**Background**

We make desktop six-axis robot arms and sell them through dealers to schools, laboratories and small workshops. These customers want to pick up light parts with a smooth face, but few have compressed air. We need a small electric vacuum gripper with a single suction cup. We expect to sell 1,500 a year at a middle price.

**Goals**

- Hold a smooth, airtight part of 0.15 kg in any attitude, on a flat as small as 20 mm across.
- Grip within 1 s, let go within 0.5 s, and tell the arm when a part is held.
- Don't drop the part at once if the supply is cut.
- Accept part heights that vary by 1.5 mm in all.
- Keep the cup within 0.5 mm of the tool axis.
- Stay below 60 dB(A) at 1 m, as people work beside it.
- Keep working with dusty parts.
- Let the user change the cup by hand, and fit the closed gripper with one hexagon key.

**Constraints**

- Flange: ISO 9409-1-63-4-M6. It is 80 mm across, with four M6 threads on a 63 mm circle, a 6 mm dowel position at 45 degrees to them and a 40 mm centring bore.
- No more than 70 mm from the flange to the cup's lip, and within a 95 mm circle apart from the cable.
- No more than 300 g.
- Tool socket: eight-pin M8, 24 V DC, 0.4 A at most. Its outputs pull to ground, and its input expects 24 V. It needs 100 mm of free cable from the gripper.
- No more than 4 W in running.
- The arm may run the cup into a part with 100 N, or knock the housing sideways with 100 N. Neither may break it.
- A tug on the cable must not reach the electrical joints.
- Dry indoor use.

**Design reasoning**

**How much suction 0.15 kg needs**

The part weighs 1.5 N. The hard case is a vertical face, where only friction holds it. With a friction coefficient of 0.5 and a factor of two on top, I need four times the weight, 5.9 N.

A small diaphragm pump can keep the cup at -40 kPa. A cup with a 15 mm lip seals on about 14 mm, so it holds π/4 × 14² mm² × 0.04 MPa = 6.2 N. A 10 mm cup sealing on 9 mm gives 2.5 N, and friction then holds 1.3 N, less than the part weighs. A 20 mm cup would hold more, but it covers the whole of the smallest flat and leaves nothing for placement error. I take 15 mm, as a bellows cup: its fold gives 2 mm of travel, which covers the height error.

**Laying the pump down**

With no air supply, the pump must ride in the gripper. I buy it complete with its motor, as its small mouldings and valves aren't worth tooling at 1,500 a year. It is 27 mm across and, from terminals to ports, 55.3 mm long.

Standing under the cup, it would need 3 mm of base, 55.3 mm of pump and 14.5 mm from the roof's underside to the lip. That is 73 mm before anything joins pump to cup, and the limit is 70. So it lies along the housing, its axis 18 mm above the flange. The valve goes on one side, the control board on the other, and the cup's fittings above. The lip comes out at 61 mm. This gives an oval body, about 77 by 52 mm, on an 80 mm round foot.

The pump gives 1.5 L/min and reaches -45 kPa. Even free flow times full vacuum, which never occur together, is 25 cm³/s × 0.045 MPa = 1.1 W. At 5,000 rpm that is 2.1 mN·m, and the motor is rated at 3.

**Keeping the pump quiet**

A pump turning 83 times a second on a hard frame would make the housing a loudspeaker. I hold it at both ends in silicone: a sleeve round the motor and a boot over the head. Each is 0.6 mm under size in the bore and is squeezed by about a fifth in its seat. Both are compression moulded, which suits simple rubber shapes in this number.

The seats are split between a carrier below and a strap above. Both are injection moulded in PA6-GF30, stiff enough for thin ribs and posts. The pump's mounts hang lower than the base's top face, so the carrier has a window and the base a 2 mm trough. The sleeve's collar, the lowest point, clears the trough by 0.5 mm as moulded, and by about half that once stretched over the motor. Above the collar, the strap's deck is 0.5 mm thinner. At full thickness it would clear the collar by only 0.2 mm as moulded, stretching would use that up, and the two might touch. Now 0.7 mm is left as moulded and over 0.4 mm once stretched. The exhaust blows into the housing and leaves through a 5 by 0.6 mm notch at the seam.

**A base that can take bolts**

Two M6 screws at 6 N·m pull with about 6 / (0.2 × 0.006) = 5,000 N each. Under a plastic foot that preload would creep away. The base is therefore aluminium 6061-T6, with two collars that rise through the housing's foot and stand 0.25 mm above it. The heads bear on about 32 mm² of metal, at some 155 MPa, and 6061-T6 yields at about 275. Steel would do too, but the base has about 14 cm³: 38 g in aluminium, 110 g in steel, and the extra 72 g would take the 250 g I allow for past the 300 g limit. I mill it from plate, since the centring recess and dowel hole need machining anyway.

The shell is injection-moulded ABS with 2 mm walls. Printing would avoid the tool, but each shell would need hand finishing, and this is the surface that the customer sees.

**Where the cup gets its position**

I could fix the cup's holder to the strap. Its height and centre would then depend on base, carrier and strap, and have to match a hole in the shell that comes by another route. Instead it hangs under the shell's roof, on two pegs and two M3 screws, and clears the strap below it by 0.8 mm. The base's collars locate the shell with 0.2 mm of radial play, and the pegs add 0.1 mm.

That leaves the base on the flange. Held by its M6 screws alone, in 6.4 mm holes, it could shift by another 0.2 mm, and the whole 0.5 mm would be gone before any moulding error. So I pack a turned brass ring with every gripper, 40 mm across, 4 mm high and 12 g. The model has its recess, but not yet the ring. The user points the arm's flange down and lays the ring in the base's recess, where it stands 2.5 mm out and enters the flange's centring bore. Turned to h7, it has less than 0.1 mm of play in its two fits together. It only has to centre the gripper until the M6 screws are tight, as their preload then holds the base in place.

The price of hanging the holder from the shell is that a crash goes through the ABS roof: 50 N under each M3 head, or 3 MPa of bearing pressure. The central hole, 16.8 mm in a recess 17.2 mm wide, leaves almost no floor beside it, so the two ends carry everything. The screws sit 14 mm out, close to the recess's end walls, to keep the bending short.

**One block instead of loose tees**

Pump, valve and pressure sensor all need the cup's air. Loose tees would add joints that can leak, so I cross-drill the holder. It is brass, for clean small threads, and takes three M3 barbs. A turned brass nipple screws into its top on an O-ring. The cup snaps over the nipple's 7.4 mm bead and pulls off by hand. A mesh disc pressed into the nipple keeps grit out of the pump and stays there when the cup comes off. Its openings are drawn 0.75 mm wide, which lets dust through.

Cup, passages and three short tubes hold less than 2 cm³. At 25 cm³/s the vacuum should come in a few tenths of a second.

When the pump stops, its valves keep the vacuum in, so release needs a vent. The solenoid valve is normally closed: a lost supply leaves the part held until leakage frees it. A normally open one would drop it at once. Vacuum on the 1.2 mm orifice pulls with only 0.05 N, so nearly all of the solenoid's 0.5 N is left to beat the return spring.

**Signals and the cable**

The arm's outputs pull to ground, so the board switches pump and valve on the 24 V side. A comparator reads the sensor and reports a held part from -35 kPa. Even a poor seal, with 4.4 N at -40 kPa, then holds 4.4 × 35 / 40 = 3.9 N, 1.3 times what a full load needs sideways. From -23 kPa the signal would come slightly sooner, but the hold there is 3.5 N, only 1.2 times the need, and with the poor seal 2.5 N, which is too little: the arm could lift a part that is barely held. The comparator withdraws the signal only at -30, so it doesn't flicker. A stalled motor draws 0.33 A, which a fuse sized for the cable won't notice. More than 0.2 A for 0.2 s therefore latches the pump off until the grip command is let go.

A bought cordset with a right-angle plug leaves at one narrow end, with about 135 mm of free cable. A stainless plate, laser cut, squeezes its 7 mm rubber sleeve to 6 mm against the carrier. Both jaws are thus on the frame, and the shell just drops over the grommet.

**Putting it together**

The carrier goes on the base, then the cordset and its clamp, then the pump in its rubbers. The strap closes over it, with the valve already underneath. The board stands in a groove and screws to the strap. The holder waits in a nest on the strap while the tubes go on, so the air path can be leak-tested in the open. The shell comes down, its two M3 screws draw the holder up, and four screws from below close the foot. Those four lie against the flange, so for service the gripper must first come off the arm. The cup goes on last.

**Against the brief**

- Payload: to be tested. I calculate 6.2 N against 5.9 N, but a real seal may give nearer 4.4 N. That still holds the part sideways, with a factor of 1.5, if its centre lies near the lip: 4.4 N at 0.04 MPa means a seal 11.8 mm across, so beyond 4.4 × 5.9 / 1.5, about 17 mm, it peels off. How far out may the centre of a full load lie? I must ask the buyer, as more reach takes a wider cup and a flat larger than 20 mm.
- Smallest flat: met, with a 15 mm lip on 20 mm. Height error: met, 2 mm of travel for 1.5 mm.
- Grip and release times, the part-held signal, and holding after a power cut: to be tested.
- Cup position: open. With the centring ring the plays take less than 0.4 mm, and moulding error comes on top. So does the collars' place on the base: the general tolerance lets it stray by 0.3 mm, which is too much, so the drawing must tie them more closely to the centring recess, and then it can be tested. A user who leaves the ring out may go over the limit, so the fitting instructions start with it.
- Noise: to be tested. Dust: open. The filter disc needs a finer mesh, its pressure drop has to be worked out, and then it can be tested.
- Cup change and fitting: met. The cup pulls off, and both M6 screws are reached from outside.
- Flange and tool socket: met, by the base's hole pattern and the eight-pin plug.
- Height: met, 61 mm of 70. Circle: met, about 83 mm of 95, over the grommet.
- Mass: met at the 250 g I allow for, or 262 g with the centring ring, against 300 g; to be weighed.
- Power: met while a part is held, as pump and electronics take 2.7 W of the 4 W. Pump 2.4 W, valve 1 W and electronics 0.3 W make 3.7 W. That is close for rated figures, so the draw with the valve open must be measured.
- Current: to be tested. A stalled motor with the valve open draws 0.38 A, just inside the limit, but the surge at switch-on may be higher.
- Cable length: met, about 135 mm against 100 mm. Tug: to be tested.
- Crash of 100 N on the cup: to be tested. The roof is the weak spot; if it gives 0.8 mm, the holder lands on the strap.
- Side knock: 100 N at 42 mm puts about 30 N on each of the two most loaded foot screws, or 0.9 MPa of shear over 33 mm² of ABS thread. ABS takes over 20 MPa in shear, so the screws hold; the wall itself is to be tested.
- Dry indoor use: met. The base is painted and the brass nickel-plated, and dry air asks no more.
- Price: not costed.

design.py (build123d, millimetres) builds the pieces and their assembly, and ends with product, the parts list, where each made piece names the folder of its shop programs. Its other words: bodies: what moves as one, the first standing still; joins: how the copies of a body hold; joints: a tree, each at 0 in the pose drawn; loops: pins that close a linkage; cables: drawn only; order: each copy with the way it comes from, and how far; show: about six seconds of the product at work; stands: false if it is held, hung or bolted down; mounted: what a wall, door or bench holds; flexes: a piece that bends as the hinge; part_of: the larger machine; yearly: how many are made in a year; spec: the ratings, loads, sizes and flows of such a product; turn: leaves its place by turning; drives: what moves each axis; tools: tool points with their payload; tolerances: datums, sizes and fits that matter, by piece. Part 1 of 2:

FILE: design.py
"""Single-cup electric vacuum gripper for a desktop arm: shell, base, diaphragm pump, vent valve, board and cordset."""

import functools
import math

from build123d import *


# ---- Shell. Rows are (half length, half width, height) of its elliptical sections.
FOOT_D, SEAM_Z, WALL = 80, 1.8, 2
SKIN = [(42.2, 42.2, SEAM_Z), (39.7, 36, 5.3), (39, 30.3, 9), (38.6, 26.8, 13.5), (38.4, 26, 19), (38.2, 25.8, 27), (38, 25.6, 36),
        (37.5, 25.3, 42), (35.5, 24, 46.7), (31.5, 20.8, 49.3), (25, 15, 50.8), (17.5, 8.5, 51.6)]
ROOM = [(38.2, 38.2, 1.4), (37.7, 33.6, 4.5), (37.2, 28.8, 8), (36.7, 25, 13), (36.4, 24.1, 19), (36.2, 23.9, 27), (36, 23.7, 36),
        (35.4, 23.4, 41.4), (33.6, 22.2, 45.3), (30.3, 19.7, 47.2), (24, 14, 48.6), (17, 8, 49.4)]
RECESS_Z, RECESS_WALL, RECESS_COVE = 48.5, 1.5, 0.3
RECESS = [(17.2, 8.6, RECESS_Z), (17.6, 8.8, 49.2), (17.7, 8.9, 50.3), (18, 9.1, 51.1), (18.9, 10, 51.7)]
ROOF_Z = RECESS_Z - WALL
CUP_HOLE_D, TOP_SCREW_X = 16.8, 14
POCKET_W, POCKET_Z, POCKET_COVE, POCKET_WALL = 10.4, 3, 0.6, 1.6
BAND_BLEND, POCKET_BLEND = 0.8, 0.5  # where the flare meets the foot's band and the pockets' walls
CORD_Z, CORD_D, NOTCH_W, GROMMET_D, GROMMET_SLEEVE_D = 9.5, 5, 8, 12, 7
SEAT_X, SEAT_T, SEAT_W = -38.8, 1.9, 12.8  # the wall is flat and upright at the cord's notch, so that it drops into the grommet
EXHAUST_ANGLE, EXHAUST_W, EXHAUST_H = 125, 5, 0.6
ROOF_PEGS, ROOF_PEG_D, ROOF_PEG_H = [(-10, 4), (10, 4)], 2, 2  # they centre the cup holder
FOOT_SCREWS = [(x, y) for x in (-14, 14) for y in (-26.8, 26.8)]  # from below, through the base into the shell
FOOT_SCREW_L, FOOT_BOSS_D, FOOT_SINK_D, FOOT_SINK = 6.5, 4.6, 4.4, 0.1

# ---- Base: it mates with an ISO 9409-1-63-4-M6 tool flange. The closed gripper goes on by two M6 x 10 cap screws through its foot, at 6 N m.
ISO_PCD, BOLT_HOLE_D = 63, 6.4
BOLT_Y = ISO_PCD / 2
ISO_PIN_D, ISO_PIN_ANGLE, ISO_REGISTER_D, ISO_REGISTER_H = 6, 45, 40, 1.5  # for the flange's dowel and the loose centring ring
COLLAR_D, COLLAR_Z, PILOT_PLAY = 9.4, 3.25, 0.2  # two collars rise through the shell's foot: they pilot it and take the bolt heads
BASE_H, PLATEAU_L, PLATEAU_W, PLATEAU_CHAMFER, PIN_BAY_R = 5, 74, 45, 0.5, 6.5
PLATEAU_END = -33.5  # cut short for the grommet
TROUGH_X, TROUGH_L, TROUGH_W, TROUGH_H = 4.5, 55, 17, 2  # room for the pump to shake
CARRIER_SCREWS = [(x, side * y) for x, y in ((-26.5, 13.5), (27, 12)) for side in (-1, 1)]
CARRIER_PEGS, CARRIER_PEG_D, CARRIER_PEG_H = [(-27.5, 0), (21, -17.5)], 3, 2.5
EDGE_BREAK = 0.3

# ---- Pump: a bought 27 mm unit, along its own z from the motor's face
PUMP_X, PUMP_Z = 7, 18  # the motor's face in the product
PUMP_D, PUMP_WALL, HEAD_L, HEAD_SEAMS = 27, 1.5, 26, (11, 20.5, 23)
MOTOR_D, MOTOR_L, MOTOR_BOSS_D, SHAFT_D, TERMINAL_Y, TERMINAL_L = 24.4, 22.8, 6.4, 2, 7, 2
TIE_R, TIE_ANGLE, TIE_HEAD_D, TIE_HEAD_H = 10.6, 60, 3.8, 1.6
WOBBLE_Z, TILT, CELL_R, CELL_D, CELL_TOP, PISTON_D, PISTON_H = 15, 12, 6.5, 10, 21, 6, 3
HUB_Z, HUB_D, HUB_FACE, PIN_D, ROCKER_T, BALL_R, RUNNING = 2, 7, 8, 1.5, 1.8, 1, 0.1  # HUB_FACE: from the wobble centre along the pin
PORT, PORT_D, PORT_BORE, PORT_L, CHAMBER_Z = (7.5, 0), 3.1, 1.2, 4.5, 22.5

# ---- The pump's two rubber mounts, each stretched over it and squeezed by a fifth in its saddle
STRETCH, SQUEEZE, END_SQUEEZE, RIB_T = 0.6, 0.1, 0.4, 2
SADDLE_R, SADDLE_X0, SADDLE_X1, SLEEVE_COLLAR_D = 13.6, 10.5, 22.5, 29
CRADLE_R, CRADLE_W, LIP_T = 15, 27.2, 1.6
BOOT_W, BOOT_SKIRT, BOOT_FLOOR, KEY_W, KEY_Z = 28.6, 5, 2.5, 6.6, 12
LIP_X = PUMP_X - HEAD_L - BOOT_FLOOR  # the boot's front
CRADLE_X = PUMP_X - HEAD_L + BOOT_SKIRT / 2

# ---- Carrier and strap
DRAFT, PIN_DRAFT, ROOT_R = 1, 0.7, 0.5
FLOOR_T, FLOOR_L, BED_H = 2, 70, 0.5
FLOOR_Z = BASE_H + FLOOR_T
DECK_Z, DECK_T, TONGUE_Y, STRAP_LIP_Z = 32.7, 2, 7.5, 28.5
DECK_TOP = DECK_Z + DECK_T
ARCH_R, ARCH_LEAN = 15.4, 3
EAR_D, EAR_T, SPIGOT_D, SPIGOT_H, SPIGOT_PLAY = 6.4, 3, 4.2, 1.2, 0.2
POSTS = [(14.7, -18, PUMP_Z), (14.7, 18, PUMP_Z), (-12.5, -18, DECK_TOP - EAR_T)]  # tops of the three posts that carry the strap
BOSS_D, PILOT_D, PILOT_H, SCREW_HOLE_D = 5.5, 1.75, 7.5, 2.5  # for 2.2 mm thread-forming screws
NEST_PLAY, NEST_T, NEST_H = 0.4, 1.2, 2.5
CLAMP_X, CLAMP_Y, CLAMP_T, CLAMP_W = -30.5, 7, 1.5, 6
CLAMP_Z = 2 * CORD_Z - FLOOR_Z + BED_H  # the grommet's sleeve is squeezed from 7 to 6

# ---- Cup holder, nipple and air lines
HOLDER_H, HOLDER_L, HOLDER_W, ARM_L, ARM_W, ARM_T, HOLDER_FILLET = 11, 12, 26, 40, 17, 4.5, 3.5  # a 5 mm socket passes under the arms
GALLERY_Y, GALLERY_Z, GALLERY_D, PORT_THREAD = 8, 38.5, 2.5, 4.5
# Mouth, direction, depth and length of M3 thread: to the pump, the valve and the sensor, and the plugged cross gallery
GALLERIES = [((-HOLDER_L / 2, -GALLERY_Y), (1, 0), HOLDER_L / 2 + 1, PORT_THREAD),
             ((HOLDER_L / 2, -GALLERY_Y), (-1, 0), HOLDER_L / 2 + 1, PORT_THREAD),
             ((HOLDER_L / 2, GALLERY_Y), (-1, 0), HOLDER_L / 2 + 1.5, PORT_THREAD),
             ((0, HOLDER_W / 2), (0, -1), HOLDER_W / 2 + GALLERY_Y + 1.5, 3.75)]
NIPPLE_THREAD_D, NIPPLE_THREAD_L, NIPPLE_TAP_H, NIPPLE_DRILL_D, NIPPLE_DRILL_H = 5, 6.4, 7.6, 4.2, 9.4
ORING_BORE, ORING_CORD, ORING_SEAT_D, ORING_SEAT_H = 6, 1, 8.2, 0.8
HEX_AF, HEX_H, NECK_D, NECK_TOP, BEAD_D, NIPPLE_H, NIPPLE_BORE, RELIEF_D, RELIEF_L = 10, 1.5, 6, 4, 7.4, 6, 2, 3.8, 1.4
NIPPLE_TOP = [(NECK_D / 2, HEX_H), (NECK_D / 2, NECK_TOP), (BEAD_D / 2, NECK_TOP), (BEAD_D / 2, NECK_TOP + 0.6), (NECK_D / 2 - 0.1, NIPPLE_H)]
FILTER_D, FILTER_T, FILTER_SEAT_D, FILTER_SEAT = 4, 0.5, 3.9, 0.6  # the disc is pressed in
BARB_HEX, BARB_L, TUBE_D, TUBE_BORE, TUBE_GRIP = 2, 4.5, 4.5, 2.5, 3.8
BARB_TIP = HOLDER_L / 2 + BARB_HEX + BARB_L
VALVE_X, VALVE_Y, VALVE_L, VALVE_W, VALVE_H, VALVE_SCREW_X, VALVE_SEAT_X, VALVE_LIFT = -1.5, -18.3, 15, 8, 12, 4, 8, 0.6
VALVE_Z, VALVE_FRAME = DECK_Z - VALVE_H / 2, 2

# ---- Cup
LIP_Z, LIP_D, CUP_D, WAIST_Z, WAIST_D, CUP_BORE, CUP_STROKE = 61, 15, 16, 57.8, 8.6, 4, 2
CUP_Z = ROOF_Z + HEX_H

# ---- Board, in its own frame (x against the product's x, y up, parts toward +y of the product)
BOARD_Y, BOARD_T, BOARD_L, BOARD_H, BOARD_X, BOARD_CORNER, BOARD_HOLE_D = 15, 1.2, 30, 33.6, 5, 1.5, 2.4
BOARD_FOOT = FLOOR_Z + 0.4  # it hangs on its screws; the groove only steadies it
BOARD_HOLES = [(16.5, 31.7), (3.5, 31.7)]
SOCKET_X, SOCKET_Y = BOARD_X + BOARD_L / 2 - 0.8, BOARD_FOOT + BOARD_H - 0.8
SENSOR, SENSOR_SIZE, SENSOR_PORT_H = (-3.7, 28.5), 7, 3
SOCKET_DEPTH, SOCKET_H, PLUG_OUT = 4.25, 2.9, 2  # JST SH, 1 mm pitch
CORE_D, LEAD_BEND = 0.8, 3
SOCKETS = {"J1": (SOCKET_X, 14, -90, 5), "J2": (-4, SOCKET_Y, 0, 2), "J3": (SOCKET_X, 22.5, -90, 2)}  # mouth, turn, ways

PLUG_AT, PLUG_TURN, PLUG_D, PLUG_ARM = (-31.2, -117.3), 38.5, 10.5, 25

UP = (Align.CENTER, Align.CENTER, Align.MIN)
DOWN = (Align.CENTER, Align.CENTER, Align.MAX)
ROCKER = Pos(0, 0, WOBBLE_Z) * Rot(0, TILT, 0)  # the rocking plate within the pump


def slope(angle):
    return math.tan(math.radians(angle))


def polar(radius, angle):
    return radius * math.cos(math.radians(angle)), radius * math.sin(math.radians(angle))


PIN_HOLE = polar(ISO_PCD / 2, ISO_PIN_ANGLE)


def half_section(*points):
    """The (radius, height) outline of a round piece, to be revolved about z."""
    with BuildSketch(Plane.XZ) as outline:
        with BuildLine():
            Polyline(*points, close=True)
        make_face()
    return outline.sketch


def post(d, root, tip, mode=Mode.ADD, draft=DRAFT):
    """A round boss or core pin of diameter d at height root, which narrows toward height tip."""
    with Locations(Pos(0, 0, root) * Rot(0 if tip > root else 180, 0, 0)):
        Cone(d / 2, d / 2 - abs(tip - root) * slope(draft), abs(tip - root), align=UP, mode=mode)


def rod(d, z0, z1, mode=Mode.ADD):
    """A plain cylinder or hole between two heights."""
    with Locations((0, 0, z0)):
        Cylinder(d / 2, z1 - z0, align=UP, mode=mode)


def peg(d, root, tip, mode=Mode.ADD, lead=0.5):
    """A locating peg with a lead-in at its tip."""
    neck = tip - math.copysign(lead, tip - root)
    rod(d, min(root, neck), max(root, neck), mode)
    post(d, neck, tip, mode, 40)


def bore_along_pump(radius, x0, x1):
    with Locations(Pos(0, 0, PUMP_Z) * Rot(0, 90, 0)):
        rod(2 * radius, x0, x1, Mode.SUBTRACT)


def roots(part, z):
    """The edges at which walls and bosses rise from the upward face at height z."""
    walls = part.faces().filter_by(lambda face: face.bounding_box().max.Z > z + ROOT_R)
    return walls.edges().filter_by(Plane.XY).filter_by_position(Axis.Z, z - 0.01, z + 0.01)


def oval_body(rows, count):
    """A smooth loft through elliptical sections, evenly spaced on a curve through the rows."""
    guide = Edge.make_spline([Vector(*row) for row in rows])
    with BuildPart() as oval:
        for k in range(count):
            a, b, z = guide @ (k / (count - 1))
            with BuildSketch(Plane.XY.offset(z)):
                Ellipse(a, min(a, b))
        loft()
    return oval.part


def bolt_pockets(width, z):
    """The two U-shaped outlines round the foot's holes, open outward."""
    with BuildSketch(Plane.XY.offset(z)) as outline:
        with PolarLocations(BOLT_Y + 10, 2, 90):
            SlotCenterToCenter(20, width)
    return outline.sketch


def cord_seat(x, width):
    """All that lies beyond x in front of the cord's notch."""
    with BuildSketch(Plane.XY.offset(1)) as outline:
        with Locations((x, 0)):
            Rectangle(6, width, align=(Align.MAX, Align.CENTER))
    return outline.sketch


def is_pocket_rim(edge):
    box = edge.bounding_box()
    return box.size.X < POCKET_W + 1 and abs(edge.center().X) < POCKET_W and box.max.Z > POCKET_Z + 2 * POCKET_COVE


# ================================================================ Housing
@functools.cache
def shell_skin():
    """The shell's outside as one solid."""
    with BuildPart() as pockets:
        extrude(bolt_pockets(POCKET_W, POCKET_Z), 22, taper=-PIN_DRAFT)
        fillet(pockets.edges().group_by(Axis.Z)[0], POCKET_COVE)
    with BuildPart() as recess:
        add(oval_body(RECESS, 10))
        fillet(recess.edges().group_by(Axis.Z)[0], RECESS_COVE)
    with BuildPart() as skin:
        add(oval_body(SKIN, 36))
        post(FOOT_D, SEAM_Z, LIP_Z, Mode.INTERSECT, 1)
        fillet(skin.edges().filter_by(GeomType.BSPLINE).sort_by(SortBy.LENGTH)[-1], BAND_BLEND)
        add(recess.part, mode=Mode.SUBTRACT)
        add(pockets.part, mode=Mode.SUBTRACT)
        fillet(skin.edges(Select.LAST).filter_by(GeomType.BSPLINE).filter_by(is_pocket_rim), POCKET_BLEND)
        extrude(cord_seat(SEAT_X, SEAT_W), 14, taper=-PIN_DRAFT, mode=Mode.SUBTRACT)
    return skin.part


@functools.cache
def shell_room():
    """The shell's hollow, with its bosses and pegs and the walls behind recess, pockets and cord left standing"""
    a, b, _ = RECESS[0]
    with BuildPart() as bosses, Locations(*FOOT_SCREWS):  # cored up to the wall, so that they leave no sink
        post(FOOT_BOSS_D, 12, 1, draft=PIN_DRAFT)
        post(PILOT_D + 0.1, 1, 12, Mode.SUBTRACT, PIN_DRAFT)
    with BuildPart() as room:
        add(oval_body(ROOM, 36))
        for z, spread in ((ROOF_Z, RECESS_WALL), (ROOF_Z + 4, RECESS_WALL + 0.6)):
            with BuildSketch(Plane.XY.offset(z)):
                Ellipse(a + spread, b + spread)
        loft(mode=Mode.SUBTRACT)
        extrude(bolt_pockets(POCKET_W + 2 * POCKET_WALL, 1), 24, taper=-PIN_DRAFT, mode=Mode.SUBTRACT)
        extrude(cord_seat(SEAT_X + SEAT_T, SEAT_W + 2 * POCKET_WALL), 14, taper=-PIN_DRAFT, mode=Mode.SUBTRACT)
        add(bosses.part, mode=Mode.SUBTRACT)
        with Locations(*ROOF_PEGS):
            peg(ROOF_PEG_D, ROOF_Z, ROOF_Z - ROOF_PEG_H, Mode.SUBTRACT)
    return room.part


def cord_notch(width, start, length):
    """The cord's U-shaped notch, open at the seam, with 3 degrees for the shut-off."""
    side, rise = polar(width / 2, 3)
    foot = side + (CORD_Z + rise - 1) * slope(3)
    with BuildPart() as notch:
        with BuildSketch(Plane.YZ.offset(start)):
            with BuildLine():
                Polyline((-side, CORD_Z + rise), (-foot, 1), (foot, 1), (side, CORD_Z + rise))
                ThreePointArc((side, CORD_Z + rise), (0, CORD_Z + width / 2), (-side, CORD_Z + rise))
            make_face()
        extrude(amount=length, dir=(1, 0, 0))
    return notch.part


@functools.cache
def shell_openings():
    with BuildPart() as openings:
        rod(CUP_HOLE_D, ROOF_Z - 1, RECESS_Z + RECESS_COVE)
        with GridLocations(2 * TOP_SCREW_X, 1, 2, 1):
            rod(3.4, ROOF_Z - 1, RECESS_Z)
        with GridLocations(1, 2 * BOLT_Y, 1, 2):
            rod(COLLAR_D + 2 * PILOT_PLAY, 1, POCKET_Z + POCKET_COVE)
        add(cord_notch(NOTCH_W, -FOOT_D / 2 - 2, 8))
        with PolarLocations(FOOT_D / 2 - 1, 1, EXHAUST_ANGLE), Locations((0, 0, SEAM_Z)):
            Box(8, EXHAUST_W, 2 * EXHAUST_H)  # the pump's air leaves here
    return openings.part


@functools.cache
def make_shell():
    with BuildPart() as shell:
        add(shell_skin())
        add(shell_room(), mode=Mode.SUBTRACT)
        add(shell_openings(), mode=Mode.SUBTRACT)
    return shell.part


def floor_outline(length):
    """The plan that the base's raised middle and the carrier share"""
    with BuildSketch() as outline:
        SlotOverall(length, PLATEAU_W)
        with Locations((PLATEAU_END, 0)):
            Rectangle(10, PLATEAU_W, align=(Align.MAX, Align.CENTER), mode=Mode.SUBTRACT)
        fillet(outline.vertices().group_by(Axis.X)[0], 1.5)
    return outline.sketch


def pin_corners(outline, radius):
    return outline.vertices().filter_by(lambda v: abs(math.dist((v.X, v.Y), PIN_HOLE) - radius) < 0.01 and math.hypot(v.X, v.Y) < PLATEAU_L / 2 - 1)


def step_outline():
    """The base at the height of its collars, with a lobe round the dowel's hole"""
    with BuildSketch() as outline:
        add(floor_outline(PLATEAU_L))
        with Locations(PIN_HOLE):
            Circle(COLLAR_D / 2)
        fillet(pin_corners(outline, COLLAR_D / 2), 2.5)
    return outline.sketch


def plateau_outline():
    """The base's top, with a bay for the dowel"""
    with BuildSketch() as outline:
        add(floor_outline(PLATEAU_L))
        with Locations(PIN_HOLE):
            Circle(PIN_BAY_R, mode=Mode.SUBTRACT)
    return outline.sketch


def trough_outline():
    with BuildSketch(Plane.XY.offset(BASE_H)) as outline:
        with Locations((TROUGH_X, 0)):
            RectangleRounded(TROUGH_L, TROUGH_W, 6.5)
    return outline.sketch


@functools.cache
def make_base():
    with BuildPart() as base:
        rod(FOOT_D, 0, SEAM_Z)
        chamfer(base.edges().group_by(Axis.Z)[0], EDGE_BREAK)
        extrude(step_outline(), COLLAR_Z)
        extrude(plateau_outline(), BASE_H)
        chamfer(base.edges().group_by(Axis.Z)[-1], PLATEAU_CHAMFER)
        with GridLocations(1, 2 * BOLT_Y, 1, 2):
            peg(COLLAR_D, SEAM_Z, COLLAR_Z, lead=0.2)
            rod(BOLT_HOLE_D, 0, COLLAR_Z, Mode.SUBTRACT)
        with Locations(PIN_HOLE):
            rod(ISO_PIN_D, 0, COLLAR_Z, Mode.SUBTRACT)
        with Locations(*CARRIER_SCREWS):
            rod(2.5, 0, BASE_H, Mode.SUBTRACT)
        with Locations(*CARRIER_PEGS):
            rod(CARRIER_PEG_D + SPIGOT_PLAY, 0, BASE_H, Mode.SUBTRACT)
        with Locations(*[Pos(x, y) * Rot(180, 0, 0) for x, y in FOOT_SCREWS]):
            CounterSinkHole(SCREW_HOLE_D / 2, FOOT_SINK_D / 2, SEAM_Z, 90)
        rod(ISO_REGISTER_D, 0, ISO_REGISTER_H, Mode.SUBTRACT)
        extrude(trough_outline(), -TROUGH_H, mode=Mode.SUBTRACT)
    return base.part


def cradle_outline(z):
    """Plan of the walls that hold the pump's boot in carrier and strap: a lip in front, a rib under it and two webs between."""
    front, back = LIP_X - LIP_T, CRADLE_X + RIB_T / 2
    with BuildSketch(Plane.XY.offset(z)) as outline:
        with Locations(((front + back) / 2, 0)):
            RectangleRounded(back - front, CRADLE_W, 1.5)
        with Locations(((LIP_X + back - RIB_T) / 2, 0)):
            RectangleRounded(back - RIB_T - LIP_X, CRADLE_W - 2 * LIP_T, ROOT_R, mode=Mode.SUBTRACT)
    return outline.sketch


@functools.cache
def make_carrier():
    """Floor plate with the pump's cradle and saddle, the strap's posts, the board's groove and the cord's bed"""
    with BuildPart() as saddle:
        with BuildSketch(Plane.XY.offset(FLOOR_Z)):
            with Locations(((SADDLE_X0 + SADDLE_X1) / 2, 0)):
                RectangleRounded(SADDLE_X1 - SADDLE_X0, 2 * ARCH_R + 1, 1)
                RectangleRounded(SADDLE_X1 - SADDLE_X0 - 2 * RIB_T, 2 * SADDLE_R + 0.6, ROOT_R, mode=Mode.SUBTRACT)
        extrude(amount=PUMP_Z - FLOOR_Z - 0.5, taper=DRAFT)
    with BuildPart() as cradle:
        extrude(cradle_outline(FLOOR_Z), KEY_Z - FLOOR_Z, taper=DRAFT)
        with BuildSketch(Plane.XY.offset(FLOOR_Z)):  # the notch for the boot's key
            with Locations((LIP_X, 0)):
                Rectangle(3 * LIP_T, KEY_W + SPIGOT_PLAY)
        extrude(amount=KEY_Z - FLOOR_Z, taper=-DRAFT, mode=Mode.SUBTRACT)
        with Locations((LIP_X + ROOT_R, 0, PUMP_Z - 8)):
            Box(10, 2 * CRADLE_W, 5, align=(Align.MIN, Align.CENTER, Align.MIN), mode=Mode.SUBTRACT)
    with BuildPart() as carrier:
        extrude(Pos(0, 0, BASE_H) * floor_outline(FLOOR_L), FLOOR_T)
        for x, y, top in POSTS:
            with Locations((x, y)):
                post(EAR_D - 0.2 + 2 * (top - FLOOR_Z) * slope(PIN_DRAFT), FLOOR_Z, top, draft=PIN_DRAFT)
        fillet(roots(carrier, FLOOR_Z), ROOT_R)
        add([saddle.part, cradle.part])
        bore_along_pump(CRADLE_R, LIP_X, SADDLE_X0)
        motor_end = PUMP_X + MOTOR_L + 1.5
        bore_along_pump(SADDLE_R, SADDLE_X0, motor_end)
        with BuildSketch(Plane.XY.offset(BASE_H)):  # window under the pump
            for x0, x1, width in ((LIP_X, SADDLE_X0, TROUGH_W + 1), (SADDLE_X0, motor_end, 12)):
                with Locations((x0, 0)):
                    Rectangle(x1 - x0, width, align=(Align.MIN, Align.CENTER))
        extrude(amount=FLOOR_T, mode=Mode.SUBTRACT)
        for x, y, top in POSTS:
            with Locations((x, y)):
                peg(SPIGOT_D, top, top + SPIGOT_H, lead=EDGE_BREAK)
                rod(SCREW_HOLE_D - 0.2, top, top + SPIGOT_H, Mode.SUBTRACT)
                post(PILOT_D + 0.1, top, top - PILOT_H, Mode.SUBTRACT, PIN_DRAFT)
                post(3.2, BASE_H, top - PILOT_H - 1.5, Mode.SUBTRACT)
        with Locations((CLAMP_X, CLAMP_Y), (CLAMP_X, -CLAMP_Y)):
            post(BOSS_D, FLOOR_Z, CLAMP_Z)
            rod(PILOT_D, BASE_H, CLAMP_Z, Mode.SUBTRACT)
        with Locations((CLAMP_X, 0, FLOOR_Z)):
            Box(CLAMP_W + 2, GROMMET_SLEEVE_D - 1.5, BED_H, align=DOWN, mode=Mode.SUBTRACT)  # bed of the cord
        with Locations((2 - BOARD_X, BOARD_Y + BOARD_T / 2, FLOOR_Z)), GridLocations(BOARD_L / 2, BOARD_T + 1.6, 2, 2):
            Box(4, 1.2, 1.5, align=UP)  # groove for the board's lower edge
        with Locations(*CARRIER_SCREWS):
            rod(2.9, BASE_H, FLOOR_Z, Mode.SUBTRACT)
        with Locations(*CARRIER_PEGS):
            peg(CARRIER_PEG_D, BASE_H, BASE_H - CARRIER_PEG_H)
    return carrier.part


def arch_front():
    """The arch's leaning front face, which stops the sleeve's collar and is also the parting of the strap's mould."""
    return Plane((SADDLE_X0, 0, PUMP_Z + SADDLE_R), z_dir=(1, 0, slope(ARCH_LEAN)))


@functools.cache
def make_strap():
    """Arch over the motor, and a deck that closes the pump's cradle and carries the valve, the board and the holder's nest"""
    *ears, (front_x, front_y, _) = POSTS
    with BuildPart() as arch:
        with BuildSketch(Plane.YZ):
            with BuildLine():
                side, rise = polar(ARCH_R, 3)
                shoulder = DECK_TOP - ARCH_R + rise
                foot = side + (shoulder - PUMP_Z) * slope(3)
                Polyline((-side, shoulder), (-foot, PUMP_Z), (foot, PUMP_Z), (side, shoulder))
                ThreePointArc((side, shoulder), (0, DECK_TOP), (-side, shoulder))
            make_face()
        extrude(amount=SADDLE_X1 + 1, dir=(1, 0, 0))
        split(bisect_by=arch_front(), keep=Keep.TOP)
        split(bisect_by=Plane((SADDLE_X1 + 0.3, 0, PUMP_Z), z_dir=(1, 0, slope(DRAFT))), keep=Keep.BOTTOM)
    with BuildPart() as relief:  # keeps the deck off the sleeve's collar
        with Locations((PUMP_X - 1, 0, DECK_Z - 0.5)):
            Box(6, 10, 1, align=(Align.MIN, Align.CENTER, Align.MIN))
        split(bisect_by=arch_front(), keep=Keep.BOTTOM)
    with BuildPart() as strap:
        add(arch.part)
        with BuildSketch(Plane.XY.offset(PUMP_Z)):
            with Locations(*[(x, y - math.copysign(2, y)) for x, y, _ in ears]):
                SlotCenterToCenter(4, EAR_D, rotation=90)
        extrude(amount=EAR_T)
        with BuildSketch(Plane.XY.offset(DECK_Z)) as deck:
            nose, edge, wing, neck, tongue = LIP_X - LIP_T, BOARD_Y - 0.4, VALVE_Y - VALVE_W / 2 + 0.5, HOLDER_L / 2 + 1, SADDLE_X0 + 1.5
            Polygon((nose, edge), (nose, -edge), (front_x, front_y - 2), (VALVE_X - VALVE_L / 2 + 1, wing), (neck, wing),
                    (neck, -TONGUE_Y), (tongue, -TONGUE_Y), (tongue, TONGUE_Y), (neck, TONGUE_Y), (neck, edge), align=None)
            fillet(deck.vertices().filter_by(lambda v: v.X in (neck, nose)), 1.5)
        extrude(amount=DECK_T)
        with Locations((front_x, front_y)):
            rod(EAR_D, DECK_TOP - EAR_T, DECK_TOP)
        extrude(cradle_outline(DECK_Z), DECK_Z - STRAP_LIP_Z, dir=(0, 0, -1), taper=DRAFT)
        with BuildSketch(Plane.XY.offset(DECK_TOP)):  # pads for the board
            with Locations(*[(-x, BOARD_Y - 2.7) for x, _ in BOARD_HOLES]):
                Rectangle(5, 5.4)
        extrude(amount=5.4, dir=(0, 0, -1), taper=DRAFT)
        with BuildSketch(Plane.XY.offset(DECK_TOP)):  # the nest, where the holder waits until the shell's screws draw it up
            with GridLocations(HOLDER_L + 2 * NEST_PLAY + NEST_T, 1, 2, 1):
                Rectangle(NEST_T, 7)
            with GridLocations(1, HOLDER_W + 2 * NEST_PLAY + NEST_T, 1, 2):
                Rectangle(7, NEST_T)
        extrude(amount=NEST_H)
        with Locations((HOLDER_L / 2 + 1, 0, DECK_Z + 1)), GridLocations(1, 5.6, 1, 2):  # ribs tie the deck to the arch
            Box(9, 1.4, NEST_H + 0.5, align=(Align.MIN, Align.CENTER, Align.MIN))
        with Locations((VALVE_X, VALVE_Y)), GridLocations(2 * VALVE_SCREW_X, 1, 2, 1):
            rod(2.4, DECK_Z, DECK_TOP, Mode.SUBTRACT)
        with Locations(*[Pos(-x, BOARD_Y, z) * Rot(90, 0, 0) for x, z in BOARD_HOLES]):
            rod(PILOT_D, 0, 5.5, Mode.SUBTRACT)
        add(relief.part, mode=Mode.SUBTRACT)
        bore_along_pump(SADDLE_R, SADDLE_X0 - 1, SADDLE_X1 + 1)
        with BuildSketch(Plane.YZ.offset(LIP_X)):
            with Locations((0, PUMP_Z)):
                Circle(CRADLE_R)
            with Locations((0, DECK_Z)):
                Rectangle(CRADLE_W, DECK_T, align=(Align.CENTER, Align.MIN), mode=Mode.SUBTRACT)
        extrude(amount=BOOT_FLOOR + BOOT_SKIRT + 1, dir=(1, 0, 0), mode=Mode.SUBTRACT)
        for x, y, top in POSTS:
            with Locations((x, y)):
                rod(SCREW_HOLE_D, top, top + EAR_T, Mode.SUBTRACT)
                rod(SPIGOT_D + SPIGOT_PLAY, top, top + SPIGOT_H + 0.2, Mode.SUBTRACT)
    return strap.part


def clamp_outline():
    with BuildSketch() as outline:
        SlotCenterToCenter(2 * CLAMP_Y, CLAMP_W, rotation=90)
        with GridLocations(1, 2 * CLAMP_Y, 1, 2):
            Circle(SCREW_HOLE_D / 2, mode=Mode.SUBTRACT)
    return outline.sketch


def make_cord_clamp():
    with BuildPart() as clamp:
        extrude(clamp_outline(), CLAMP_T)
    return clamp.part


@functools.cache
def make_pump_sleeve():
    """Its collar lies between the pump's head and the saddle, and two bands carry the motor; in the pump's frame"""
    bore, collar, band = (MOTOR_D - STRETCH) / 2, SLEEVE_COLLAR_D / 2, SADDLE_R + SQUEEZE
    front, back, waist = PUMP_X - SADDLE_X0, PUMP_X - SADDLE_X1, bore + 1
    with BuildPart() as sleeve:
        revolve(half_section((bore, 0), (collar, 0), (collar, front), (band, front), (band, front - RIB_T), (waist, front - RIB_T - 1),
                             (waist, back + RIB_T + 1), (band, back + RIB_T), (band, back), (bore, back)))
    return sleeve.part


@functools.cache
def make_pump_boot():
    """Cap on the pump's head: the head's three screws key it to the pump, and its own key to the carrier; in the pump's frame"""
    front = HEAD_L + BOOT_FLOOR + END_SQUEEZE
    with BuildPart() as boot:
        rod(2 * (CRADLE_R + SQUEEZE), HEAD_L - BOOT_SKIRT, front)
        chamfer(boot.edges().group_by(Axis.Z)[-1], 1)  # lead-in past the lips
        Box(BOOT_W, BOOT_W, front, align=UP, mode=Mode.INTERSECT)
        with BuildSketch(Plane.XY.offset(front)):
            with Locations((PORT[0] / 2, 0)):
                SlotCenterToCenter(PORT[0], TUBE_D + 1)  # for both ports
        extrude(amount=HEAD_L - front, mode=Mode.SUBTRACT)
        rod(PUMP_D - STRETCH, HEAD_L - BOOT_SKIRT, HEAD_L, Mode.SUBTRACT)
        with ties():
            rod(TIE_HEAD_D, HEAD_L, HEAD_L + TIE_HEAD_H + 0.1, Mode.SUBTRACT)
        with Locations((KEY_Z - PUMP_Z, 0, front)):
            Box(KEY_Z - FLOOR_Z - 0.5, KEY_W, LIP_T, align=(Align.MAX, Align.CENTER, Align.MIN))
    return boot.part


# ================================================================ Pump: four pieces of one bought unit
def ties():
    return PolarLocations(TIE_R, 3, TIE_ANGLE)


@functools.cache
def make_pump_head():
    """The stack on the motor's face, with its screws and ports."""
    with BuildPart() as head:
        rod(PUMP_D, 0, HEAD_L)
        chamfer(head.edges().group_by(Axis.Z)[-1], EDGE_BREAK)
        with Locations(*[(0, 0, z) for z in HEAD_SEAMS]):
            Torus(PUMP_D / 2 + 0.1, 0.25, mode=Mode.SUBTRACT)
        with ties():
            peg(TIE_HEAD_D, HEAD_L, HEAD_L + TIE_HEAD_H)
        with Locations(PORT, (0, 0)):  # suction port and exhaust, each on a chamber of its own
            post(PORT_D, HEAD_L, HEAD_L + PORT_L, draft=1.5)
            rod(PORT_BORE, CHAMBER_Z, HEAD_L + PORT_L, Mode.SUBTRACT)
            rod(5, CHAMBER_Z, HEAD_L - PUMP_WALL, Mode.SUBTRACT)
        rod(PUMP_D - 2 * PUMP_WALL, PUMP_WALL, WOBBLE_Z + PISTON_H, Mode.SUBTRACT)
        with PolarLocations(CELL_R, 3):
            rod(CELL_D, WOBBLE_Z, CELL_TOP, Mode.SUBTRACT)
        rod(MOTOR_BOSS_D, 0, PUMP_WALL, Mode.SUBTRACT)
        rod(2 * BALL_R - 0.4, WOBBLE_Z, CELL_TOP)
        with Locations((0, 0, WOBBLE_Z)):
            Sphere(BALL_R)
    return head.part


def make_rocking_plate():
    with BuildPart() as plate:
        with BuildSketch():
            with PolarLocations(CELL_R / 2, 3):
                SlotCenterToCenter(CELL_R, 4)
        extrude(amount=-ROCKER_T)
        with PolarLocations(CELL_R, 3):
            Cone(1.5, PISTON_D / 2, PISTON_H, align=UP)
        rod(4, RUNNING - HUB_FACE, -ROCKER_T)
        rod(PIN_D + RUNNING, -HUB_FACE, -ROCKER_T, Mode.SUBTRACT)
        Sphere(BALL_R + RUNNING, mode=Mode.SUBTRACT)
    return plate.part


def make_motor():
    with BuildPart() as motor:
        rod(MOTOR_D, -MOTOR_L, 0)
        fillet(motor.edges().filter_by(GeomType.CIRCLE), 0.8)
        rod(MOTOR_BOSS_D, -MOTOR_L - 1.5, PUMP_WALL)
        rod(17.4, -MOTOR_L + 2, -3.5, Mode.SUBTRACT)
        rod(SHAFT_D + 0.04, -MOTOR_L, PUMP_WALL, Mode.SUBTRACT)
        with Locations((0, 0, -MOTOR_L)), GridLocations(1, 2 * TERMINAL_Y, 1, 2):
            Box(2, 0.4, TERMINAL_L, align=DOWN)
    return motor.part


def make_motor_rotor():
    """Armature and shaft, with the hub and the slanting pin that rocks the plate."""
    with BuildPart() as rotor:
        rod(HUB_D, HUB_Z, WOBBLE_Z)
        split(bisect_by=Plane(ROCKER).offset(-HUB_FACE), keep=Keep.BOTTOM)
        with Locations(ROCKER):
            rod(PIN_D, -HUB_FACE - 1, -ROCKER_T - 0.5)
        rod(SHAFT_D, -MOTOR_L + 0.1, HUB_Z)
        rod(17, -16, -5)
        rod(5, -MOTOR_L + 2.1, -3.6)
    return rotor.part


# ================================================================ Cup holder and air lines
def holder_outline(arms):
    with BuildSketch() as outline:
        RectangleRounded(HOLDER_L, HOLDER_W, 0.8)
        if arms:
            SlotOverall(ARM_L, ARM_W)
            fillet(outline.vertices().filter_by(lambda v: math.dist((abs(v.X), abs(v.Y)), (HOLDER_L / 2, ARM_W / 2)) < 0.01), HOLDER_FILLET)
    return outline.sketch


@functools.cache
def make_cup_holder():
    """Cross-drilled block that hangs under the shell's roof and joins the cup to pump, valve and sensor; z = 0 is its top"""
    level = GALLERY_Z - ROOF_Z
    with BuildPart() as holder:
        extrude(holder_outline(True), -ARM_T)
        extrude(holder_outline(False), -HOLDER_H)
        with GridLocations(2 * TOP_SCREW_X, 1, 2, 1):
            Hole(3 / 2)
        with Locations(*ROOF_PEGS):
            Hole((ROOF_PEG_D + SPIGOT_PLAY) / 2)
        revolve(half_section((0, 0), (ORING_SEAT_D / 2, 0), (ORING_SEAT_D / 2, -ORING_SEAT_H), (NIPPLE_THREAD_D / 2, -ORING_SEAT_H),
                             (NIPPLE_THREAD_D / 2, -NIPPLE_TAP_H), (NIPPLE_DRILL_D / 2, -NIPPLE_TAP_H), (NIPPLE_DRILL_D / 2, -NIPPLE_DRILL_H),
                             (0, -NIPPLE_DRILL_H)), mode=Mode.SUBTRACT)
        for (x, y), (dx, dy), depth, thread in GALLERIES:
            with Locations(Plane((x, y, level), z_dir=(dx, dy, 0))):
                rod(GALLERY_D, 0, depth, Mode.SUBTRACT)
                with Locations((0, 0, depth)):
                    Cone(GALLERY_D / 2, 0, GALLERY_D / 2 * slope(31), align=UP, mode=Mode.SUBTRACT)
                rod(3, 0, thread, Mode.SUBTRACT)
    return holder.part


@functools.cache
def make_nipple():
    """M5 fitting with a bead for the cup and a seat for the filter"""
    thread, relief = NIPPLE_THREAD_D / 2, RELIEF_D / 2
    with BuildPart() as nipple:
        with BuildSketch():
            RegularPolygon(HEX_AF / 2, 6, major_radius=False)
        extrude(amount=HEX_H)
        revolve(half_section((0, -NIPPLE_THREAD_L), (thread - 0.6, -NIPPLE_THREAD_L), (thread, -NIPPLE_THREAD_L + 0.6), (thread, -RELIEF_L),
                             (relief, -RELIEF_L), (relief, 0), (NECK_D / 2, 0), *NIPPLE_TOP, (0, NIPPLE_H)))
        Hole(NIPPLE_BORE / 2)
        rod(FILTER_SEAT_D, NIPPLE_H - FILTER_SEAT, NIPPLE_H, Mode.SUBTRACT)
    return nipple.part


def make_filter():
    with BuildPart() as mesh:
        with BuildSketch():
            Circle(FILTER_D / 2)
            with GridLocations(0.9, 0.9, 3, 3):
                Rectangle(0.75, 0.75, mode=Mode.SUBTRACT)
        extrude(amount=FILTER_T)
    return mesh.part


def make_cup():
    """Body and fold of a bellows cup."""
    r, waist, top = CUP_D / 2, WAIST_D / 2, WAIST_Z - CUP_Z
    with BuildPart() as cup:
        with BuildSketch(Plane.XZ) as outline:
            seat = [(x - 0.1, z - HEX_H) for x, z in NIPPLE_TOP]
            Polygon((r, 0), (r, 7.6), (waist, top - 0.3), (waist, top), (waist - 1.2, top), (waist - 1.2, top - 0.8), (r - 1.3, 6.9),
                    (r - 1.3, 6), (1.5, 5.4), (1.5, NIPPLE_H - HEX_H), *seat[::-1], align=None)
            fillet(outline.vertices().filter_by(lambda v: v.X == r and v.Y > 1), 1.2)
        revolve()
    return cup.part


def make_cup_lip():
    r, waist, top = LIP_D / 2, WAIST_D / 2, LIP_Z - WAIST_Z
    with BuildPart() as lip:
        revolve(half_section((waist - 1.2, 0), (waist, 0), (waist, 0.7), (r, top - 0.35), (r, top), (r - 0.25, top), (3.3, top - 1.5),
                             (CUP_BORE / 2, top - 1.5), (CUP_BORE / 2, 0.6)))
    return lip.part


def make_barb():
    """M3 barb fitting for 2.5 mm tube"""
    tip = BARB_HEX + BARB_L
    with BuildPart() as barb:
        with BuildSketch():
            RegularPolygon(2.5, 6, major_radius=False, rotation=30)
        extrude(amount=BARB_HEX)
        revolve(half_section((0, -3), (1.5, -3), (1.5, 0), (1.3, 0), (1.3, tip - 2.2), (1.55, tip - 2.2), (1.2, tip), (0, tip)))
        Hole(0.7)
    return barb.part


def make_tube(start, end, way):
    """Silicone tube that leaves two ports along x (way: 1 or -1) and joins them in a half turn"""
    start, end, along = Vector(start), Vector(end), Vector(way, 0, 0)
    turn = way * max(way * start.X, way * end.X)
    a, b = Vector(turn, start.Y, start.Z), Vector(turn, end.Y, end.Z)
    with BuildPart() as tube:
        with BuildLine():
            Line(start - along * TUBE_GRIP, a)
            ThreePointArc(a, (a + b) / 2 + along * (a - b).length / 2, b)
            Line(b, end - along * TUBE_GRIP)
        with BuildSketch(Plane(start - along * TUBE_GRIP, z_dir=along)):
            Circle(TUBE_D / 2)
            Circle(TUBE_BORE / 2, mode=Mode.SUBTRACT)
        sweep()
    return tube.part


def make_vent_valve():
    """Open-frame solenoid valve, along x"""
    half, tip = VALVE_L / 2, BARB_TIP - VALVE_X
    with BuildPart() as valve:
        Box(VALVE_L, VALVE_W, VALVE_H)
        Box(VALVE_L - 2, VALVE_W, VALVE_H - 2 * VALVE_FRAME, mode=Mode.SUBTRACT)
        with Locations(Rot(0, 90, 0)):
            rod(7.4, -half, half + 2.5)  # coil and head
            rod(3, half, tip)
            rod(3.6, -1.5 - VALVE_LIFT, VALVE_SEAT_X, Mode.SUBTRACT)
            rod(5, VALVE_SEAT_X - 1, VALVE_SEAT_X + 0.8, Mode.SUBTRACT)
            rod(2.2, VALVE_SEAT_X, VALVE_SEAT_X + 1)  # seat
            rod(1.2, VALVE_SEAT_X, tip, Mode.SUBTRACT)
        with Locations((VALVE_SEAT_X + 0.2, 0, 0)):
            rod(1.2, -4, -2, Mode.SUBTRACT)  # air inlet
        with GridLocations(2 * VALVE_SCREW_X, 1, 2, 1):
            rod(2, VALVE_H / 2 - VALVE_FRAME, VALVE_H / 2, Mode.SUBTRACT)
        with Locations((-half + 2, 0, -VALVE_H / 2)), GridLocations(1, 3, 1, 2):
            Box(0.6, 0.6, 2, align=DOWN)  # coil pins
    return valve.part


def make_valve_plunger():
    with BuildPart() as plunger:
        with Locations(Rot(0, 90, 0)):
            rod(3.5, -1.5, VALVE_SEAT_X)
    return plunger.part


# ================================================================ Electrics
def board_outline():
    with BuildSketch() as outline:
        with Locations((BOARD_X, BOARD_FOOT + BOARD_H / 2)):
            RectangleRounded(BOARD_L, BOARD_H, BOARD_CORNER)
        with Locations(*BOARD_HOLES):
            Circle(BOARD_HOLE_D / 2, mode=Mode.SUBTRACT)
    return outline.sketch


def make_board():
    with BuildPart() as board:
        extrude(board_outline(), BOARD_T)
    return board.part


def make_pressure_sensor():
    """Surface-mount sensor with a side port"""
    with BuildPart() as sensor:
        Box(SENSOR_SIZE + 0.6, SENSOR_SIZE - 1.4, 5.4, align=UP)
        with GridLocations(2.54, 7.62, 3, 2):
            Box(0.5, 2.2, 0.3, align=UP)
        with Locations(Pos(0, 0, SENSOR_PORT_H) * Rot(0, -90, 0)):
            rod(3, 0, BARB_TIP + SENSOR[0])
            rod(1.2, 0, BARB_TIP + SENSOR[0], Mode.SUBTRACT)
    return sensor.part


def plug_tongue(ways, mode, grip=0):
    """The keyed part of a plug that enters its socket."""
    with Locations((0, -1.5, SOCKET_H / 2)):
        Box(ways + 0.6 + grip, 3, 1.7 + grip, mode=mode)
        with Locations((0, 0, 0.95)), GridLocations(ways, 1, 2, 1):
            Box(0.6, 3, 0.3, mode=mode)


def make_socket(ways):
    """Side-entry socket with its mouth at y = 0"""
    with BuildPart() as socket:
        Box(ways + 2, SOCKET_DEPTH, SOCKET_H, align=(Align.CENTER, Align.MAX, Align.MIN))
        plug_tongue(ways, Mode.SUBTRACT)
    return socket.part


def make_lead_plug(ways):
    with BuildPart() as plug:
        with Locations((0, PLUG_OUT / 2, SOCKET_H / 2)):
            Box(ways + 2, PLUG_OUT, SOCKET_H - 0.3)
        plug_tongue(ways, Mode.ADD, 0.04)
    return plug.part


def make_grommet():
    """Strain relief of the cordset: the shell's wall drops into its straight, chamfered groove, and its sleeve goes under the clamp."""
    outer, inner, end = -FOOT_D / 2 - 1.4, PLATEAU_END - 0.8, CLAMP_X + CLAMP_W / 2
    groove_out, groove_in = SEAT_X - 0.1, SEAT_X + SEAT_T + 1
    with BuildPart() as grommet:
        with Locations(Pos(0, 0, CORD_Z) * Rot(0, 90, 0)):
            rod(GROMMET_D, outer, groove_out)
            rod(GROMMET_D, groove_in, inner)
            rims = grommet.edges().filter_by(GeomType.CIRCLE).sort_by(lambda edge: edge.center().X)
            chamfer(rims[1:3], 0.8)
            fillet(grommet.edges().group_by(Axis.X)[0], 1.2)
            rod(GROMMET_SLEEVE_D, inner, end)
        add(cord_notch(NOTCH_W, groove_out, groove_in - groove_out))
        split(bisect_by=Plane.XY.offset(SEAM_Z))
        with Locations(Pos(0, 0, CORD_Z) * Rot(0, 90, 0)):
            rod(CORD_D, outer, end, Mode.SUBTRACT)
    return grommet.part


def make_plug():
    """Moulded body of the right-angle plug: contacts toward +x, cable toward +y."""
    r = PLUG_D / 2
    with BuildPart() as plug:
        with Locations(Rot(0, 90, 0)):
            rod(PLUG_D, -4.6, 12)
            fillet(plug.edges().filter_by(GeomType.CIRCLE), 0.6)
            with Locations(*[(0, 0, x + side) for x in (-0.5, 3.5, 7.5) for side in (-0.6, 0.6)]):
                Torus(r + 0.1, 0.35, mode=Mode.SUBTRACT)  # three grip ribs, each between two grooves
            rod(6.6, 12, 23.5)
            rod(5.4, 19, 23.5, Mode.SUBTRACT)
            with PolarLocations(1.7, 7):
                rod(0.6, 19, 23)
            rod(0.6, 19, 23)
        with Locations(Rot(-90, 0, 0)):
            rod(9.2, 0, 12.5)
            fillet(plug.edges().group_by(Axis.Y)[-1], 0.5)
            post(8, 12.5, PLUG_ARM, draft=1)
            rod(8, PLUG_ARM - 4.5, PLUG_ARM - 1)
            with Locations((0, 0, PLUG_ARM - 2.8)):
                Torus(3.2, 1.6)  # collar of the strain relief
    return plug.part


def make_plug_nut():
    """Knurled coupling screw, M8 x 1."""
    with BuildPart() as nut:
        rod(9.6, 12, 16.8)
        chamfer(nut.edges().filter_by(GeomType.CIRCLE), 0.4)
        with PolarLocations(4.9, 24):
            rod(0.7, 13.6, 16.8, Mode.SUBTRACT)
        with Locations((0, 0, 13.6)):
            Torus(4.85, 0.4, mode=Mode.SUBTRACT)  # between the plain collar and the knurl
        rod(8, 16.8, 21)
        with Locations(*[(0, 0, z) for z in (17.5, 18.5, 19.5, 20.5)]):
            Torus(4.05, 0.35, mode=Mode.SUBTRACT)
        rod(6.6, 12, 21, Mode.SUBTRACT)
    return nut.part


# ================================================================ Standard parts
def make_button_screw(d, length):
    head, height, key = {2.5: (4.7, 1.4, 1.5), 3: (5.7, 1.65, 2)}[d]
    with BuildPart() as screw:
        with BuildSketch(Plane.XZ):
            with BuildLine():
                Polyline((key * 0.6, height), (0, height), (0, -length), (d / 2 - 0.3, -length), (d / 2, 0.3 - length), (d / 2, 0), (head / 2, 0), (head / 2, 0.25))
                RadiusArc((head / 2, 0.25), (key * 0.6, height), -0.55 * head)
            make_face()
        revolve()
        with BuildSketch(Plane.XY.offset(height)):
            RegularPolygon(key / 2, 6, major_radius=False)
        extrude(amount=-0.65 * height, mode=Mode.SUBTRACT)
    return screw.part


def make_pan_screw(d, length, head, height, point):
    with BuildPart() as screw:
        tip = 0.2 if point > 1 else d / 2 - point
        revolve(half_section((0, -length), (tip, -length), (d / 2, point - length), (d / 2, 0), (head / 2, 0), (head / 2, height / 2), (head / 3, height), (0, height)))
        with Locations((0, 0, height)), PolarLocations(0, 2, 0, 180):
            Box(head / 2, 0.5, height * 1.2, mode=Mode.SUBTRACT)
    return screw.part


def make_foot_screw():
    """Countersunk thread-forming screw; z = 0 is the top of its head."""
    shank, head = 2.2 / 2, FOOT_SINK_D / 2 - FOOT_SINK
    with BuildPart() as screw:
        revolve(half_section((0, -FOOT_SCREW_L), (shank - 0.3, -FOOT_SCREW_L), (shank, 0.5 - FOOT_SCREW_L), (shank, shank - head), (head, 0), (0, 0)))
        with PolarLocations(0, 2, 0, 180):
            Box(head, 0.5, 1.4, mode=Mode.SUBTRACT)
    return screw.part


def make_gallery_plug():
    with BuildPart() as plug:
        rod(3, -3, 0)
        with BuildSketch():
            RegularPolygon(0.75, 6, major_radius=False)
        extrude(amount=-1.2, mode=Mode.SUBTRACT)
    return plug.part


def make_o_ring():
    with BuildPart() as ring:
        Torus((ORING_BORE + ORING_CORD) / 2, ORING_CORD / 2)
    return ring.part


# ================================================================ Places
PUMP = Pos(PUMP_X, 0, PUMP_Z) * Rot(0, -90, 0)
BOARD = Location(Plane((0, BOARD_Y, 0), x_dir=(-1, 0, 0), z_dir=(0, 1, 0)))
VALVE = Pos(VALVE_X, VALVE_Y, VALVE_Z)
PLUG = Pos(*PLUG_AT, PLUG_D / 2) * Rot(0, 0, PLUG_TURN)
SOCKET = {name: BOARD * Pos(x, y, BOARD_T) * Rot(0, 0, turn) for name, (x, y, turn, _) in SOCKETS.items()}


def spot(frame, *point):
    """A point of a frame, in the product."""
    return [round(v, 3) for v in (frame * Pos(*point)).position]

SUCTION_PORT = spot(PUMP, *PORT, HEAD_L + PORT_L)
CUP_MOUTH = [0, 0, LIP_Z - 2]
PIN_WAY = [round(v, 4) for v in Plane(PUMP * ROCKER).z_dir]

if __name__ == "__main__":
    top_screw, carrier_screw, foot_screw = make_button_screw(3, 8), make_button_screw(2.5, 6), make_foot_screw()
    valve_screw, tapping_screw, strap_screw = make_pan_screw(2, 4, 4, 1.6, 0.25), make_pan_screw(2.2, 6.5, 4.2, 1.8, 1.75), make_pan_screw(2.2, 9.5, 4.2, 1.8, 1.75)
    barb, lead_socket, lead_plug = make_barb(), make_socket(2), make_lead_plug(2)
    tapping_places = [*[BOARD * Pos(x, y, BOARD_T) for x, y in BOARD_HOLES], *[Pos(CLAMP_X, y, CLAMP_Z + CLAMP_T) for y in (-CLAMP_Y, CLAMP_Y)]]
    mouths = [Location(Plane((x, y, GALLERY_Z), x_dir=(0, 0, 1), z_dir=(-dx, -dy, 0))) for (x, y), (dx, dy), *_ in GALLERIES]
    assembly = Compound(children=[
        Location() * make_base(),  # Base-1
        Location() * make_shell(),  # Shell-1
        *[Pos(x, 0, RECESS_Z) * top_screw for x in (-TOP_SCREW_X, TOP_SCREW_X)],  # Shell screw, nylon patch
        *[Pos(x, y, FOOT_SINK) * Rot(180, 0, 0) * foot_screw for x, y in FOOT_SCREWS],  # Foot screw
        Location() * make_carrier(),  # Carrier-1
        *[Pos(x, y, FLOOR_Z) * carrier_screw for x, y in CARRIER_SCREWS],  # Carrier screw, nylon patch
        Location() * make_strap(),  # Strap-1
        *[Pos(x, y, top + EAR_T) * strap_screw for x, y, top in POSTS],  # Strap screw
        *[place * tapping_screw for place in tapping_places],  # Tapping screw
        *[Pos(VALVE_X + x, VALVE_Y, DECK_TOP) * valve_screw for x in (-VALVE_SCREW_X, VALVE_SCREW_X)],  # Small screw, nylon patch
        PUMP * make_pump_sleeve(),  # Pump sleeve-1
        PUMP * make_pump_boot(),  # Pump boot-1
        PUMP * make_motor(),  # Motor-1
        PUMP * make_motor_rotor(),  # Motor rotor-1
        PUMP * make_pump_head(),  # Pump head-1
        PUMP * ROCKER * make_rocking_plate(),  # Rocking plate-1
        VALVE * make_vent_valve(),  # Vent valve-1
        VALVE * make_valve_plunger(),  # Valve plunger-1
        Pos(0, 0, ROOF_Z) * make_cup_holder(),  # Cup holder-1
        *[place * barb for place in mouths[:3]],  # Barb
        mouths[3] * make_gallery_plug(),  # Gallery plug-1
        Pos(0, 0, ROOF_Z - ORING_SEAT_H / 2) * make_o_ring(),  # O-ring-1
        Pos(0, 0, ROOF_Z) * make_nipple(),  # Nipple-1
        Pos(0, 0, ROOF_Z + NIPPLE_H - FILTER_SEAT) * make_filter(),  # Filter-1
        Pos(0, 0, CUP_Z) * make_cup(),  # Suction cup-1
        Pos(0, 0, WAIST_Z) * make_cup_lip(),  # Cup lip-1
        Location() * make_tube((-BARB_TIP, -GALLERY_Y, GALLERY_Z), SUCTION_PORT, -1),  # Pump tube-1
        Location() * make_tube((BARB_TIP, -GALLERY_Y, GALLERY_Z), (BARB_TIP, VALVE_Y, VALVE_Z), 1),  # Valve tube-1
        Location() * make_tube((BARB_TIP, GALLERY_Y, GALLERY_Z), (BARB_TIP, BOARD_Y + BOARD_T + SENSOR_PORT_H, SENSOR[1]), 1),  # Sensor tube-1
        BOARD * make_board(),  # Board-1
        BOARD * Pos(*SENSOR, BOARD_T) * make_pressure_sensor(),  # Pressure sensor-1
        SOCKET["J1"] * make_socket(5),  # Cable socket-1
        SOCKET["J1"] * make_lead_plug(5),  # Cable connector-1
        *[SOCKET[name] * lead_socket for name in ("J2", "J3")],  # Lead socket
        *[SOCKET[name] * lead_plug for name in ("J2", "J3")],  # Lead connector
        Location() * make_grommet(),  # Grommet-1
        Pos(CLAMP_X, 0, CLAMP_Z) * make_cord_clamp(),  # Cord clamp-1
        PLUG * make_plug(),  # Plug-1
        PLUG * Rot(0, 90, 0) * make_plug_nut(),  # Plug nut-1
    ])


def made(folder, material, finish):
    return {"folder": folder, "material": material, "finish": finish}


def bought(name, material, finish, grams, **more):
    return {"bought": name, "material": material, "finish": finish, "grams": grams, **more}


def thread(male, d, pitch, start, end):
    return {"male": male, "d": d, "pitch": pitch, "from": start, "to": end}


def copies(name, *numbers):
    return [f"{name}-{n}" for n in numbers]


def put(names, way=None, travel=30):
    names = [names] if isinstance(names, str) else names
    return {"put": names, "from": way, "travel": travel} if way else {"put": names}


def wire(d, finish, *points):
    return {"d": d, "finish": finish, "through": [["frame", list(point), list(way)] for point, way in points]}


def contact(socket, pin):
    """Where a lead enters the back of a board plug."""
    return spot(SOCKET[socket], (SOCKETS[socket][3] + 1) / 2 - pin, PLUG_OUT, SOCKET_H / 2)


def core(pin, colour):
    """One core of the cordset, from the end of the jacket to its contact."""
    end, start, row = contact("J1", pin), CLAMP_X + CLAMP_W / 2, pin - 3
    side, height = 0.4 * (-1) ** pin, CORD_Z + row * 0.8
    return wire(CORE_D, colour + " plastic", ((start, side, height), X), ((start + LEAD_BEND, side + LEAD_BEND, height + 0.3), (0, 1, 0.2)),
                ((end[0] - LEAD_BEND, end[1] - LEAD_BEND, end[2]), Y), (end, X))


def motor_lead(pin, colour, side):
    start, x = contact("J2", pin), PUMP_X + MOTOR_L + TERMINAL_L - 0.8
    return wire(CORE_D, colour + " plastic", (start, Z), ((8, 15.4, 46 + side / 2), (1, -0.5, 0)), ((21, 9 + side, 44), (1, -0.4, -0.2)),
                ((x - 1, 4 + 2 * side, 36), (0.25, side * 0.2, -1)), ((x, side * TERMINAL_Y, PUMP_Z + 1), DOWNWARD))


def valve_lead(pin, side):
    start, end = contact("J3", pin), spot(VALVE, 2 - VALVE_L / 2, 1.5 * side, -VALVE_H / 2 - 2)
    return wire(CORE_D, "blue plastic", (start, BACK), ((start[0] - LEAD_BEND, start[1] - LEAD_BEND, start[2] - 0.3), (-0.2, -1, -0.2)),
                ((-27, 0, 20 + side / 2), (0, -1, -0.2)), ((-22.5, -17, 13.5 + side / 2), (0.8, -1, -0.4)), ((-13, -22.8, 11 + side / 2), (1, -0.1, 0)), (end, Z))


X, BACK, Y, Z, DOWNWARD = [1, 0, 0], [-1, 0, 0], [0, 1, 0], [0, 0, 1], [0, 0, -1]
VACUUM_PUMP = "27 mm diaphragm vacuum pump, -45 kPa, 1.5 L/min, with brushed DC motor 24 V 2.4 W, 5000 rpm, and suppression disc"
SOLENOID = "solenoid vent valve 24 V 1 W, normally closed, spring return, 1.2 mm orifice"
CUP = "silicone bellows suction cup 15 mm"
CORDSET = "cordset with right-angle M8 8-pin male plug"
TUBE = "silicone tube 2.5 x 4.5"
WHITE, NATURAL, BLACK, FROSTED = "#f4f3f1 plastic", "#e9e4d2 plastic", "#1b1b1b plastic", "frosted clear"

product = {
    "name": "Single-cup electric vacuum gripper",
    "yearly": 1500,
    "part_of": "desktop six-axis robot arm", "stands": False, "mounted": ["Base-1"],
    "pieces": {
        "Base": made("base", "aluminium 6061-T6", "#f4f3f1 paint"),
        "Shell": made("shell", "ABS", WHITE),
        "Carrier": made("carrier", "PA6-GF30", "#3a3c40 plastic"),
        "Strap": made("strap", "PA6-GF30", "#3a3c40 plastic"),
        "Pump sleeve": made("pump_sleeve", "silicone", "black rubber"),
        "Pump boot": made("pump_boot", "silicone", "black rubber"),
        "Cord clamp": made("cord_clamp", "stainless steel 304", "stainless steel"),
        "Cup holder": {**made("cup_holder", "brass C360", "nickel"), "threads": [thread(False, NIPPLE_THREAD_D, 0.8, [0, 0, -ORING_SEAT_H], [0, 0, -NIPPLE_TAP_H])]},
        "Nipple": {**made("nipple", "brass C360", "nickel"), "threads": [thread(True, NIPPLE_THREAD_D, 0.8, [0, 0, -RELIEF_L], [0, 0, -NIPPLE_THREAD_L])]},
        "Board": made("board", "FR4", "green"),
        "Motor": bought(VACUUM_PUMP, "steel", "zinc steel", 27),
        "Motor rotor": bought(VACUUM_PUMP, "steel", "steel", 13.5),
        "Pump head": bought(VACUUM_PUMP, "acetal (POM)", NATURAL, 12),
        "Rocking plate": bought(VACUUM_PUMP, "acetal (POM)", WHITE, 0.5),
        "Vent valve": bought(SOLENOID, "steel", "zinc steel", 9,
                             threads=[thread(False, 2, 0.4, [x, 0, VALVE_H / 2], [x, 0, VALVE_H / 2 - VALVE_FRAME]) for x in (-VALVE_SCREW_X, VALVE_SCREW_X)]),
        "Valve plunger": bought(SOLENOID, "stainless steel 430", "stainless steel", 0.7),
        "Suction cup": bought(CUP, "silicone", FROSTED, 1.5),
        "Cup lip": bought(CUP, "silicone", FROSTED, 0.2),
        "Filter": bought("stainless mesh filter disc 4 mm", "stainless steel 304", "stainless steel", 0.03),
        "Barb": bought("M3 barb fitting for 2.5 mm tube", "brass", "nickel", 0.6, threads=[thread(True, 3, 0.5, [0, 0, 0], [0, 0, -3])]),
        "Pump tube": bought(TUBE, "silicone", "#dfe3e6 rubber", 0.5, tube=TUBE_D),
